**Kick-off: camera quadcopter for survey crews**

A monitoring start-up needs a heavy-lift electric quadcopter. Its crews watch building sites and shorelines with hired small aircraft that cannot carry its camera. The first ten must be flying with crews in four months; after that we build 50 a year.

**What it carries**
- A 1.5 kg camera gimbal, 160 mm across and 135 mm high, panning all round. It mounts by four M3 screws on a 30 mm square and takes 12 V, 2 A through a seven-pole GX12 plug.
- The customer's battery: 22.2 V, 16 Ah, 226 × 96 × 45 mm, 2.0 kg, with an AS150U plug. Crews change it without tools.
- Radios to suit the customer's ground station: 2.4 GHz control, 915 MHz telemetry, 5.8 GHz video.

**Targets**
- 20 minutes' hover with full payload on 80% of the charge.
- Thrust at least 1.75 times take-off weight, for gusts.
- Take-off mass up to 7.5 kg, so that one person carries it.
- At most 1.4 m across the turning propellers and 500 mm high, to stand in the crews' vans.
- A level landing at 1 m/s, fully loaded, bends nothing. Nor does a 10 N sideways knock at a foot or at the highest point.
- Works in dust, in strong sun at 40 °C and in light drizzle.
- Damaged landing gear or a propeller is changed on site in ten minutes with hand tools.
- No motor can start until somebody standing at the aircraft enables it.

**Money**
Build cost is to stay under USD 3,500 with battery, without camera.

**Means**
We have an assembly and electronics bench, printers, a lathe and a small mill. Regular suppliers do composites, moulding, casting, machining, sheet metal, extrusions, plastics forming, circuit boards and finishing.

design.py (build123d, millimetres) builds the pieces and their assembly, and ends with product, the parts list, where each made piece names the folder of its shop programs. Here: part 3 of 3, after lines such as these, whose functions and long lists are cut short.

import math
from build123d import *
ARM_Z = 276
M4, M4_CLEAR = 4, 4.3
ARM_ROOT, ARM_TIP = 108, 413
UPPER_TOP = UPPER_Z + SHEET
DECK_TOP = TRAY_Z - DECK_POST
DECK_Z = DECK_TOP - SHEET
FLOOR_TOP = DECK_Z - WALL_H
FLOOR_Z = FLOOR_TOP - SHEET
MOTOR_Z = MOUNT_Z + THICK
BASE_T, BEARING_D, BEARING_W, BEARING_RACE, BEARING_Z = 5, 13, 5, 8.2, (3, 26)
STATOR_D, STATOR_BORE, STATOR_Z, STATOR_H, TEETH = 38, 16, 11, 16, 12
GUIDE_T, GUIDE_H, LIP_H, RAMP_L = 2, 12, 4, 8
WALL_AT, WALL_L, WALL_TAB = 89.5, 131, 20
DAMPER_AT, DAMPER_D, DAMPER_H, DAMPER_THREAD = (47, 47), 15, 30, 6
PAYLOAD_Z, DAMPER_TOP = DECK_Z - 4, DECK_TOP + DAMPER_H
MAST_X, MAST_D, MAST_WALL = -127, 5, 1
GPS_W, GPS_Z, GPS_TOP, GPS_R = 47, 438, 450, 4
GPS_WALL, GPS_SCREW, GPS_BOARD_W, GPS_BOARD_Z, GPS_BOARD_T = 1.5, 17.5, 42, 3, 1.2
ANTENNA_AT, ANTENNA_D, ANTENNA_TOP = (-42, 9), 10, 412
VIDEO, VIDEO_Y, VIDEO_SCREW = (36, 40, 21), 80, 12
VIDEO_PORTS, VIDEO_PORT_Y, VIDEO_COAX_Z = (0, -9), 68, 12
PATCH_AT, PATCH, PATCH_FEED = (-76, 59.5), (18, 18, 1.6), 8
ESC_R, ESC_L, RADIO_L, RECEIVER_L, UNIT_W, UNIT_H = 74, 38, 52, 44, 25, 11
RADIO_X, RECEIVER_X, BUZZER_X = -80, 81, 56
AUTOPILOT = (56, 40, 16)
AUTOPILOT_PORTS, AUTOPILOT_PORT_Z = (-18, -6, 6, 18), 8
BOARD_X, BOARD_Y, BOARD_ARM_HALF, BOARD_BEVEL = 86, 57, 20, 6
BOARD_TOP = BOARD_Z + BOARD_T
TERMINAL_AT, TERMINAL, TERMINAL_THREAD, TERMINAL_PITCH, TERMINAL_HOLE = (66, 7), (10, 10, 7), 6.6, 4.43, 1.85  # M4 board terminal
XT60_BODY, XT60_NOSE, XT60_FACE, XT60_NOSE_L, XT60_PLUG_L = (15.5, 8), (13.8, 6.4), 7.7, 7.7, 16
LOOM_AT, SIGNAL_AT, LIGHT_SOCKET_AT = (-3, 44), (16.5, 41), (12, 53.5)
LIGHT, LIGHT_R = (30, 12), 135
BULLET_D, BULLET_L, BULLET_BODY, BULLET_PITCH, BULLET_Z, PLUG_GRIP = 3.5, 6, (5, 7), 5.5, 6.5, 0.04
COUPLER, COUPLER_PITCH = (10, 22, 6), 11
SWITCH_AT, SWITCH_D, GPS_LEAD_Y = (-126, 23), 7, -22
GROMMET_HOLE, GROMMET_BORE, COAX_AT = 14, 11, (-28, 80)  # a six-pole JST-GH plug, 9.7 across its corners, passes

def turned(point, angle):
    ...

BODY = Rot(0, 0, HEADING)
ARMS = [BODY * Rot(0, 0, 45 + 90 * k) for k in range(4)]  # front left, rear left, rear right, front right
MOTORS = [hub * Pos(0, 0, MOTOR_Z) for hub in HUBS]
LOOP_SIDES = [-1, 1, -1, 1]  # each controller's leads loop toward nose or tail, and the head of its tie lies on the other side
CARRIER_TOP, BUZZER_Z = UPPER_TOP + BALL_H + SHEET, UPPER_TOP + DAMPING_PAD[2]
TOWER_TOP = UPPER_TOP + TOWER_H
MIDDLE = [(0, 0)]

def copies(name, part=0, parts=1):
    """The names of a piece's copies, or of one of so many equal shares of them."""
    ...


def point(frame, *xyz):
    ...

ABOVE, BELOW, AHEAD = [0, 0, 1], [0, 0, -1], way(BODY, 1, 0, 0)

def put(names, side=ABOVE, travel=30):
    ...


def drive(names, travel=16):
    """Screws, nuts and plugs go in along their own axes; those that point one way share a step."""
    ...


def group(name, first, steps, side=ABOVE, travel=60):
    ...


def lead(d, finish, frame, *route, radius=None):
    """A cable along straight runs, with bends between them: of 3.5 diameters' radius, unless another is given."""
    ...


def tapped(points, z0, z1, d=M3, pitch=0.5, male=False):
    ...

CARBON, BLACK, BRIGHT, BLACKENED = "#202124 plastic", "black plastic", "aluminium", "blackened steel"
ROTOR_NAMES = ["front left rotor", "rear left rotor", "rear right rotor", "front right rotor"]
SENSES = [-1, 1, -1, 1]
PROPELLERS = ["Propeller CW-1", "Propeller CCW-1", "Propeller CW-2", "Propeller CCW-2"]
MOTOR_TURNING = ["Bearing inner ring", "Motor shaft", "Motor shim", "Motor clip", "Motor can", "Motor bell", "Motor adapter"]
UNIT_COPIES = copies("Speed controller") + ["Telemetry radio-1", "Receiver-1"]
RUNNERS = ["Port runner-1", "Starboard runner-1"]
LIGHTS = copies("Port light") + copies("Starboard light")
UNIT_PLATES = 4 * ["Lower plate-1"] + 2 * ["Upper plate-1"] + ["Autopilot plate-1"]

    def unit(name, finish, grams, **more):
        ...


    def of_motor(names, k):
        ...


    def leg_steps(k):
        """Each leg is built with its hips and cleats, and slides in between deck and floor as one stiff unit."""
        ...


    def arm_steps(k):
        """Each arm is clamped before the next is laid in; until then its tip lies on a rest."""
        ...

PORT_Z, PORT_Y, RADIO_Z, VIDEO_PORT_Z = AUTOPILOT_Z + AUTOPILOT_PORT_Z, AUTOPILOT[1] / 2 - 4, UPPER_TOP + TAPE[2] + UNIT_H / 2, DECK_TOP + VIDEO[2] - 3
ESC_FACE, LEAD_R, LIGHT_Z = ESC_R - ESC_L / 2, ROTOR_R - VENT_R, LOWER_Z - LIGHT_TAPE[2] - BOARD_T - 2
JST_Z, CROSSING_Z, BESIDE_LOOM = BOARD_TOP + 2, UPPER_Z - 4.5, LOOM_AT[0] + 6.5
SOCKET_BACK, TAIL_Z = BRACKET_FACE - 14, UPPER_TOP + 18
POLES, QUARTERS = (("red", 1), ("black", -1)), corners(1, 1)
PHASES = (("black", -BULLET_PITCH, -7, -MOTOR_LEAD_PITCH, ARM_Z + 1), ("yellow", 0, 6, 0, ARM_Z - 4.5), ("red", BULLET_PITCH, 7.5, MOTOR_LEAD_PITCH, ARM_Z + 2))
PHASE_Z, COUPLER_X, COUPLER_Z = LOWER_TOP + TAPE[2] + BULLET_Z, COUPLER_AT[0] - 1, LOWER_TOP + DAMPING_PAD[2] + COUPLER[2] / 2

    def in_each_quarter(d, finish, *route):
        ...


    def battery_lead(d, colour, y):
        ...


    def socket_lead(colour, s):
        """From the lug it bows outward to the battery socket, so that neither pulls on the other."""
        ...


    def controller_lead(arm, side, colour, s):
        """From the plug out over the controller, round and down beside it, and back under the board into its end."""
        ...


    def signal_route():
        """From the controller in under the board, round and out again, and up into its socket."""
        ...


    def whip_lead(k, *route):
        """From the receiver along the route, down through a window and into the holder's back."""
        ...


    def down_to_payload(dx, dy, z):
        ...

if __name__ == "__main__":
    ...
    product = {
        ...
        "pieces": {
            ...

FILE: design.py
            "Damper": unit("rubber vibration mount 15 x 30, M4 female both ends", "black rubber", 8,
                           threads=tapped(MIDDLE, 0, DAMPER_THREAD, M4, 0.7) + tapped(MIDDLE, DAMPER_H, DAMPER_H - DAMPER_THREAD, M4, 0.7)),
            "Damping ball": unit("silicone damping ball 10 x 10 for 5 mm holes, 0.3 N/mm", "#5b8fd0 rubber", 0.5, material="silicone"),
            "Grommet": unit("grommet 11 x 14 x 1.2", "black rubber", 0.5, material="rubber EPDM"),
            "Cable tie": unit("cable tie 3.6 x 140", BLACK, 0.5, material="PA6", flexible=True),
        },
        "bodies": {
            "airframe": ["Lower plate-1"],
            **{name: of_motor(MOTOR_TURNING + ["Propeller washer", "Propeller nut"], k) + [PROPELLERS[k]] for k, name in enumerate(ROTOR_NAMES)},
        },
        "joins": [
            *[[pin, saddle, "press"] for pin, saddle in zip(copies("Saddle dowel"), copies("Clamp saddle"))],
            *[[inner, f"Arm-{n // 2 + 1}", "glue"] for name in ("Arm bush", "Arm post") for n, inner in enumerate(copies(name))],
            *[[bush, plate, "glue"] for bush, plate in zip(copies("Lead bush"), copies("Motor plate"))],
            *[[wall, plate, "glue"] for wall in copies("Wall") for plate in ("Floor ring-1", "Deck-1")],
            *[["Plug bracket-1", post, "glue"] for post in copies("Centre post")[8::3]],
            *[[whip, holder, "glue"] for whip, holder in zip(copies("Control antenna"), copies("Whip holder"))],
            *[[boss, "Canopy-1", "glue"] for boss in copies("Canopy boss") + ["Mast socket-1"]],
            *[[holder, other, "glue"] for holder, pin in zip(("Mast socket-1", "GPS base-1"), copies("Mast pin")) for other in ("Mast-1", pin)],
            *[[spacer, "Lower plate-1", "press"] for spacer in copies("Board spacer")],
            *[[part, "Power board-1", "solder"] for part in copies("Controller socket") + copies("Terminal")],
            *[[tie, other, "tie"] for tie, other in zip(copies("Cable tie"), UNIT_COPIES)],
            *[[tape, other, "glue"] for tape, *others in zip(copies("Mounting tape"), UNIT_COPIES + ["Autopilot-1"], UNIT_PLATES) for other in others],
            *[[tape, other, "glue"] for tape, light in zip(copies("Light tape"), LIGHTS) for other in (light, "Lower plate-1")],
            *[[tape, other, "glue"] for tape, runner in zip(copies("Runner tape"), RUNNERS) for other in (runner, "Tray-1")],
            *[[foam, other, "glue"] for foam, *others in zip(copies("Damping pad"), ["Buzzer-1", "GPS coupler-1"], ["Upper plate-1", "Lower plate-1"]) for other in others],
            *[[foam, runner, "glue"] for name in ("Guide pad", "Stop pad") for k, runner in enumerate(RUNNERS) for foam in copies(name, k, 2)],
            *[[keeper, "Lower plate-1", "glue"] for keeper in copies("Strap keeper")],
            ["Video antenna-1", "Floor ring-1", "glue"],
            *[[seal, "Upper plate-1", "glue"] for seal in copies("Canopy seal")],
            ["Antenna seal-1", "Canopy-1", "glue"],
            *[[plug, UNIT_COPIES[n // 3], "press"] for n, plug in enumerate(copies("Motor plug"))],
            *[[plug, socket, "press"] for plug, socket in zip(copies("Controller plug"), copies("Controller socket"))],
            ["Battery plug-1", "Battery socket-1", "press"],
            *[[insert, boss, "press"] for insert, boss in zip(copies("Canopy insert"), copies("Canopy boss"))],
            *[[strap, other, "tie"] for strap in copies("Battery strap") for other in ("Battery-1", "Tray-1")],
        ],
        "joints": [{"name": name, "type": "hinge", "on": "airframe", "moves": name, "at": point(motor, 0, 0, BEARING_Z[1]), "axis": [0, 0, sense]}
                   for name, motor, sense in zip(ROTOR_NAMES, MOTORS, SENSES)],
        # 300 rpm/V is 0.032 N m/A: 18 A rated; at 4,860 rpm a rotor lifts 33 N on 27 A, and the four lift twice the loaded weight
        # The autopilot's throttle limit holds each motor to 4,950 rpm, 34 N and 28 A, within the motor's 30 A
        "drives": [{"joint": name, "by": [f"Motor stator-{k + 1}", f"Motor can-{k + 1}"], "rated": 0.58, "peak": 0.9, "speed": 29700, "brake": False}
                   for k, name in enumerate(ROTOR_NAMES)],
        "tools": [{"on": "Payload plate-1", "at": [0, 0, PAYLOAD_Z], "payload_kg": 1.5}],
        "balances": True,
        # Rails
        #   22.2 V, 36 A in loaded hover, up to 112 A at the throttle limit: battery with its own cut-off, AS150U anti-spark plug (the isolator), 10 AWG leads,
        #     M4 terminals and shunts on the power board; the autopilot reads the shunts and holds the sustained current to the plug's 70 A
        #   5 V, 3 A: converter U1 on the power board, behind its own fuse, for autopilot, radios, GPS and buzzer
        #   12 V, 3 A: converter U2 on the power board, behind its own fuse; 0.75 A for lights and video transmitter, 2 A for the payload socket
        # Loads and sensors
        #   each motor, 30 A peak: its 40 A speed controller, by three 16 AWG leads in the arm, told apart by colour, with bullet plugs; no brake, no encoder
        #   each speed controller: its own 40 A fuse, an XT60 plug on two looped 14 AWG leads, and a JST-GH plug on the looped signal pair
        #   autopilot: 5 V and the current and voltage readings by the port loom, four motor signals by the starboard loom
        #   battery: cell voltages and temperature, by the data lead through the AS150U's signal pins to the autopilot
        #   payload socket: 12 V and ground from the power board, the video pair to the transmitter, serial pair and trigger from the autopilot
        #   GPS and compass (through the mast and the coupler at the tail), telemetry radio, receiver, buzzer: a lead each to the autopilot
        #   antennas: coax from the telemetry radio, from the video transmitter, and from the receiver to each of its two whips
        #   safety switch: a lead to the autopilot, which gives no motor signal until it is armed; the pilot's stop switch acts through the receiver
        "cables": [
            *[battery_lead(5.5, colour, s * TERMINAL_AT[1]) for colour, s in POLES],
            battery_lead(2, "white", 0),
            *[socket_lead(colour, s) for colour, s in POLES],
            lead(2, "white", BODY, (SOCKET_BACK, 0, ARM_Z), (106, 0, ARM_Z), (82, 0, CROSSING_Z), (44, 0, CROSSING_Z), (BESIDE_LOOM, LOOM_AT[1], CROSSING_Z),
                 (BESIDE_LOOM, LOOM_AT[1], PORT_Z), (AUTOPILOT_PORTS[2], PORT_Y, PORT_Z)),
            *[controller_lead(arm, side, colour, s) for arm, side in zip(ARMS, LOOP_SIDES) for colour, s in POLES],
            *in_each_quarter(1.6, "white", *signal_route()),
            *[lead(3, colour, arm, (ESC_R + ESC_L / 2 + BULLET_BODY[1], plug, PHASE_Z), (ARM_ROOT - 7, plug, PHASE_Z), (180, tube, z), (LEAD_R - 14, tube, z),
                   (LEAD_R, motor, z), (LEAD_R, motor, MOTOR_Z + STATOR_Z - 3.5)) for arm in ARMS for colour, plug, tube, motor, z in PHASES],
            # The lights' leads turn under the lower plate at its waist, clear of the battery's bay
            *in_each_quarter(1.6, "black", (*turned((LIGHT_R - LIGHT[0] / 2 + 2, 0), 45), LIGHT_Z), (*turned((108, 0), 45), LIGHT_Z), (*turned((88, 28), 45), LIGHT_Z),
                             (LIGHT_SOCKET_AT[0], BOARD_Y + 8, JST_Z), (*LIGHT_SOCKET_AT, JST_Z)),
            *[lead(4, "black", BODY, (LOOM_AT[0], s * LOOM_AT[1], BOARD_TOP), (LOOM_AT[0], s * LOOM_AT[1], PORT_Z), (AUTOPILOT_PORTS[1], s * PORT_Y, PORT_Z)) for s in (1, -1)],
            lead(2.5, "black", BODY, (RADIO_X, RADIO_L / 2 - 2.5, RADIO_Z), (RADIO_X, 40, RADIO_Z), (AUTOPILOT_PORTS[0], 40, PORT_Z), (AUTOPILOT_PORTS[0], PORT_Y, PORT_Z)),
            lead(2.5, "black", BODY, (RECEIVER_X, 2.5 - RECEIVER_L / 2, RADIO_Z), (RECEIVER_X, -38, RADIO_Z), (AUTOPILOT_PORTS[3], -38, PORT_Z), (AUTOPILOT_PORTS[3], -PORT_Y, PORT_Z)),
            # The GPS lead is drawn through the mast before its contacts go into their housing
            lead(2.5, "black", BODY, (MAST_X, 0, GPS_Z + GPS_BOARD_Z), (MAST_X, 0, COUPLER_Z), (COUPLER_X, 0, COUPLER_Z)),
            lead(2.5, "black", BODY, (COUPLER_X, -COUPLER_PITCH, COUPLER_Z), (MAST_X + 10, -COUPLER_PITCH, COUPLER_Z), (MAST_X, GPS_LEAD_Y, COUPLER_Z), (MAST_X, GPS_LEAD_Y, TAIL_Z),
                 (-100, -38, PORT_Z), (AUTOPILOT_PORTS[0], -38, PORT_Z), (AUTOPILOT_PORTS[0], -PORT_Y, PORT_Z)),
            lead(1.6, "red", BODY, (*SWITCH_AT, UPPER_TOP + 11), (*SWITCH_AT, TAIL_Z), (-90, 54, PORT_Z), (AUTOPILOT_PORTS[3], 54, PORT_Z), (AUTOPILOT_PORTS[3], PORT_Y, PORT_Z)),
            lead(1.6, "red", BODY, (BUZZER_X - 9, 0, BUZZER_Z + 5), (BUZZER_X - 14, 0, BUZZER_Z + 5), (AUTOPILOT[0] / 2 + 5, 0, PORT_Z), (AUTOPILOT[0] / 2 - 4, 0, PORT_Z)),
            lead(2, "brown", BODY, (*ANTENNA_AT, TOWER_TOP - 12), (*ANTENNA_AT, RADIO_Z + 1.5), (RADIO_X + UNIT_W / 2, ANTENNA_AT[1], RADIO_Z + 1.5)),
            whip_lead(0, (RECEIVER_X + 3, RECEIVER_L / 2, RADIO_Z), (RECEIVER_X + 3, 36, RADIO_Z)),
            whip_lead(1, (RECEIVER_X - 3, RECEIVER_L / 2, RADIO_Z), (RECEIVER_X - 3, 32, RADIO_Z), (BUZZER_X + 10.5, 32, RADIO_Z), (BUZZER_X + 10.5, -44, RADIO_Z), (16, -58, RADIO_Z)),
            lead(2.5, "black", BODY, (0, BOARD_Y - 3, JST_Z), (VIDEO_PORTS[0], VIDEO_PORT_Y, JST_Z), (VIDEO_PORTS[0], VIDEO_PORT_Y, VIDEO_PORT_Z)),
            lead(2.5, "black", BODY, (0, 3 - BOARD_Y, JST_Z), *down_to_payload(0, 2, JST_Z)),
            lead(2, "white", BODY, (AUTOPILOT_PORTS[2], -PORT_Y, PORT_Z), (BESIDE_LOOM, -LOOM_AT[1], PORT_Z), (BESIDE_LOOM, -LOOM_AT[1], CROSSING_Z), *down_to_payload(2.5, -2, CROSSING_Z)),
            lead(2, "black", BODY, *down_to_payload(-2.5, -2, CROSSING_Z)[::-1], (-12, -LOOM_AT[1], CROSSING_Z), (-12, LOOM_AT[1], CROSSING_Z),
                 (VIDEO_PORTS[1], VIDEO_PORT_Y, CROSSING_Z), (VIDEO_PORTS[1], VIDEO_PORT_Y, VIDEO_PORT_Z)),
            lead(2, "brown", BODY, (-VIDEO[0] / 2, COAX_AT[1], DECK_TOP + VIDEO_COAX_Z), (*COAX_AT, DECK_TOP + VIDEO_COAX_Z), (*COAX_AT, DECK_Z - 10),
                 (*turned((WALL_AT - 3, -12), 135), DECK_Z - 30), *[(PATCH_AT[0] + PATCH_FEED, PATCH_AT[1] - PATCH_FEED, z) for z in (FLOOR_TOP + 8, FLOOR_Z)]),
        ],
        # The terminals' screws stay dry, for their contact: they are drawn to 1.2 N m on conical spring washers
        "order": [
            {"put": ["Floor ring-1"]}, *put("Wall"),
            *group("deck unit", "Deck-1", [
                *put(["Grommet-2"]), *put("Video transmitter"), *drive("Video screw"), *put("Deck post"), *drive(copies("Deck post screw", 0, 2)),
                *put("Damper"), *drive(copies("Damper screw", 0, 2)), *put("Payload socket"), *drive("Payload socket nut")]),
            *[step for k in range(4) for step in leg_steps(k)],

            *put("Video antenna", BELOW), *put("Payload plate", ABOVE, 60), *drive(copies("Damper screw", 1, 2)),
            *group("tray unit", "Tray-1", [*put("Tray post"), *drive(copies("Tray screw", 0, 2)), *put("Runner tape"), *put(RUNNERS), *drive("Guide pad"), *drive("Stop pad")]),
            *drive(copies("Deck post screw", 1, 2)),
            {"group": "board", "steps": [{"put": ["Power board-1"]}, *put("Controller socket"), *put("Terminal")]},
            *group("power unit", "Lower plate-1", [
                *put("Board spacer", BELOW), *put(["@board"]), *drive("Board screw"),
                *put(copies("Mounting tape")[:4]), *put("Speed controller"), {"put": copies("Cable tie")[:4], "in_place": "tied"},
                *[{"put": [plug], "path": [point(arm, XT60_NOSE_L + 1, 0, 0), [0, 0, 30]]} for plug, arm in zip(copies("Controller plug"), ARMS)],
                *put(["Damping pad-2"]), *put("GPS coupler"), *put("Strap keeper", BELOW),
                *put("Light tape", BELOW), *put(LIGHTS, BELOW), *put("Centre post"), *drive(copies("Centre screw", 0, 2))]),
            *drive(copies("Tray screw", 1, 2)),
            *[step for k in range(4) for step in arm_steps(k)], *drive("Motor plug", BULLET_L + 0.5),
            *group("socket unit", "Plug bracket-1", [*put("Battery socket", AHEAD), *drive("Battery socket screw")]),
            *put("Lug"), *put("Terminal washer"), *drive("Terminal screw"),
            {"group": "tower", "steps": [{"put": ["Antenna tower-1"]}, *put("Antenna jack", BELOW, 65), *drive("Antenna jack nut")]},
            *group("avionics", "Upper plate-1", [
                *put(["Grommet-1"]), *put("Safety switch"), *drive("Safety switch nut"), *put("Whip holder", BELOW), *drive("Holder screw"), *drive("Control antenna"),
                *put(["@tower"]), *drive("Tower screw"), *drive("Tower nut"), *put("Damping ball"), *put("Autopilot plate"), *put(["Damping pad-1"]),
                *put(copies("Mounting tape")[4:]), *put(UNIT_COPIES[4:] + ["Autopilot-1", "Buzzer-1"]), {"put": copies("Cable tie")[4:], "in_place": "tied"},
                *put("Canopy seal")], ABOVE, 100),
            *drive("Cap screw"), *drive(copies("Centre screw", 1, 2)),
            # Canopy, socket and mast are bonded, and go on and off as one; the GPS plug passes the socket's hole in the upper plate
            *group("hood", "Canopy-1", [
                *put("Canopy boss", BELOW), *drive("Canopy insert"), *put("Mast socket", BELOW), *put("Antenna seal", BELOW),
                *group("GPS unit", "GPS base-1", [*put("GPS module"), *put("GPS lid"), *drive("GPS screw"), *put("Mast", BELOW), *put(["Mast pin-2"], AHEAD, 8)]),
                *put(["Mast pin-1"], AHEAD, 8)], ABOVE, 80),
            *drive("Canopy screw"), *drive("Antenna", 25),
            # The senses of rotation are tried on a bench supply, which is taken off again; the propellers go on a dead craft, and the plug goes in last
            *put(PROPELLERS), *put("Propeller washer"), *drive("Propeller nut"),
            {"put": ["Battery-1"], "path": [[0, 0, LIP_H + 0.2], [260 * v for v in AHEAD]]}, {"put": copies("Battery strap"), "in_place": "tied"}, *put("Battery plug", AHEAD),
        ],
        "show": [
            {"light": True, "seconds": 0.6},
            {"move": {name: 360 for name in ROTOR_NAMES}, "seconds": 1.4},
            {"move": {name: 2160 for name in ROTOR_NAMES}, "seconds": 2, "steady": True},
            {"move": {name: 3960 + 360 * sense for name, sense in zip(ROTOR_NAMES, SENSES)}, "seconds": 2, "steady": True},
        ],
        "carries": [{"on": ["Payload plate-1"], "newtons": 15}],
        "spec": {
            "grams": 4500,
            "volts": 22.2, "watts": 790, "run_hours": 0.33,  # hovering with the full payload, on 80% of the charge
            "loads": [{"on": f"Motor base-{k + 1}", "newtons": 40, "way": ABOVE, "at": point(motor, 0, 0, 0)} for k, motor in enumerate(MOTORS)],
        },
    }
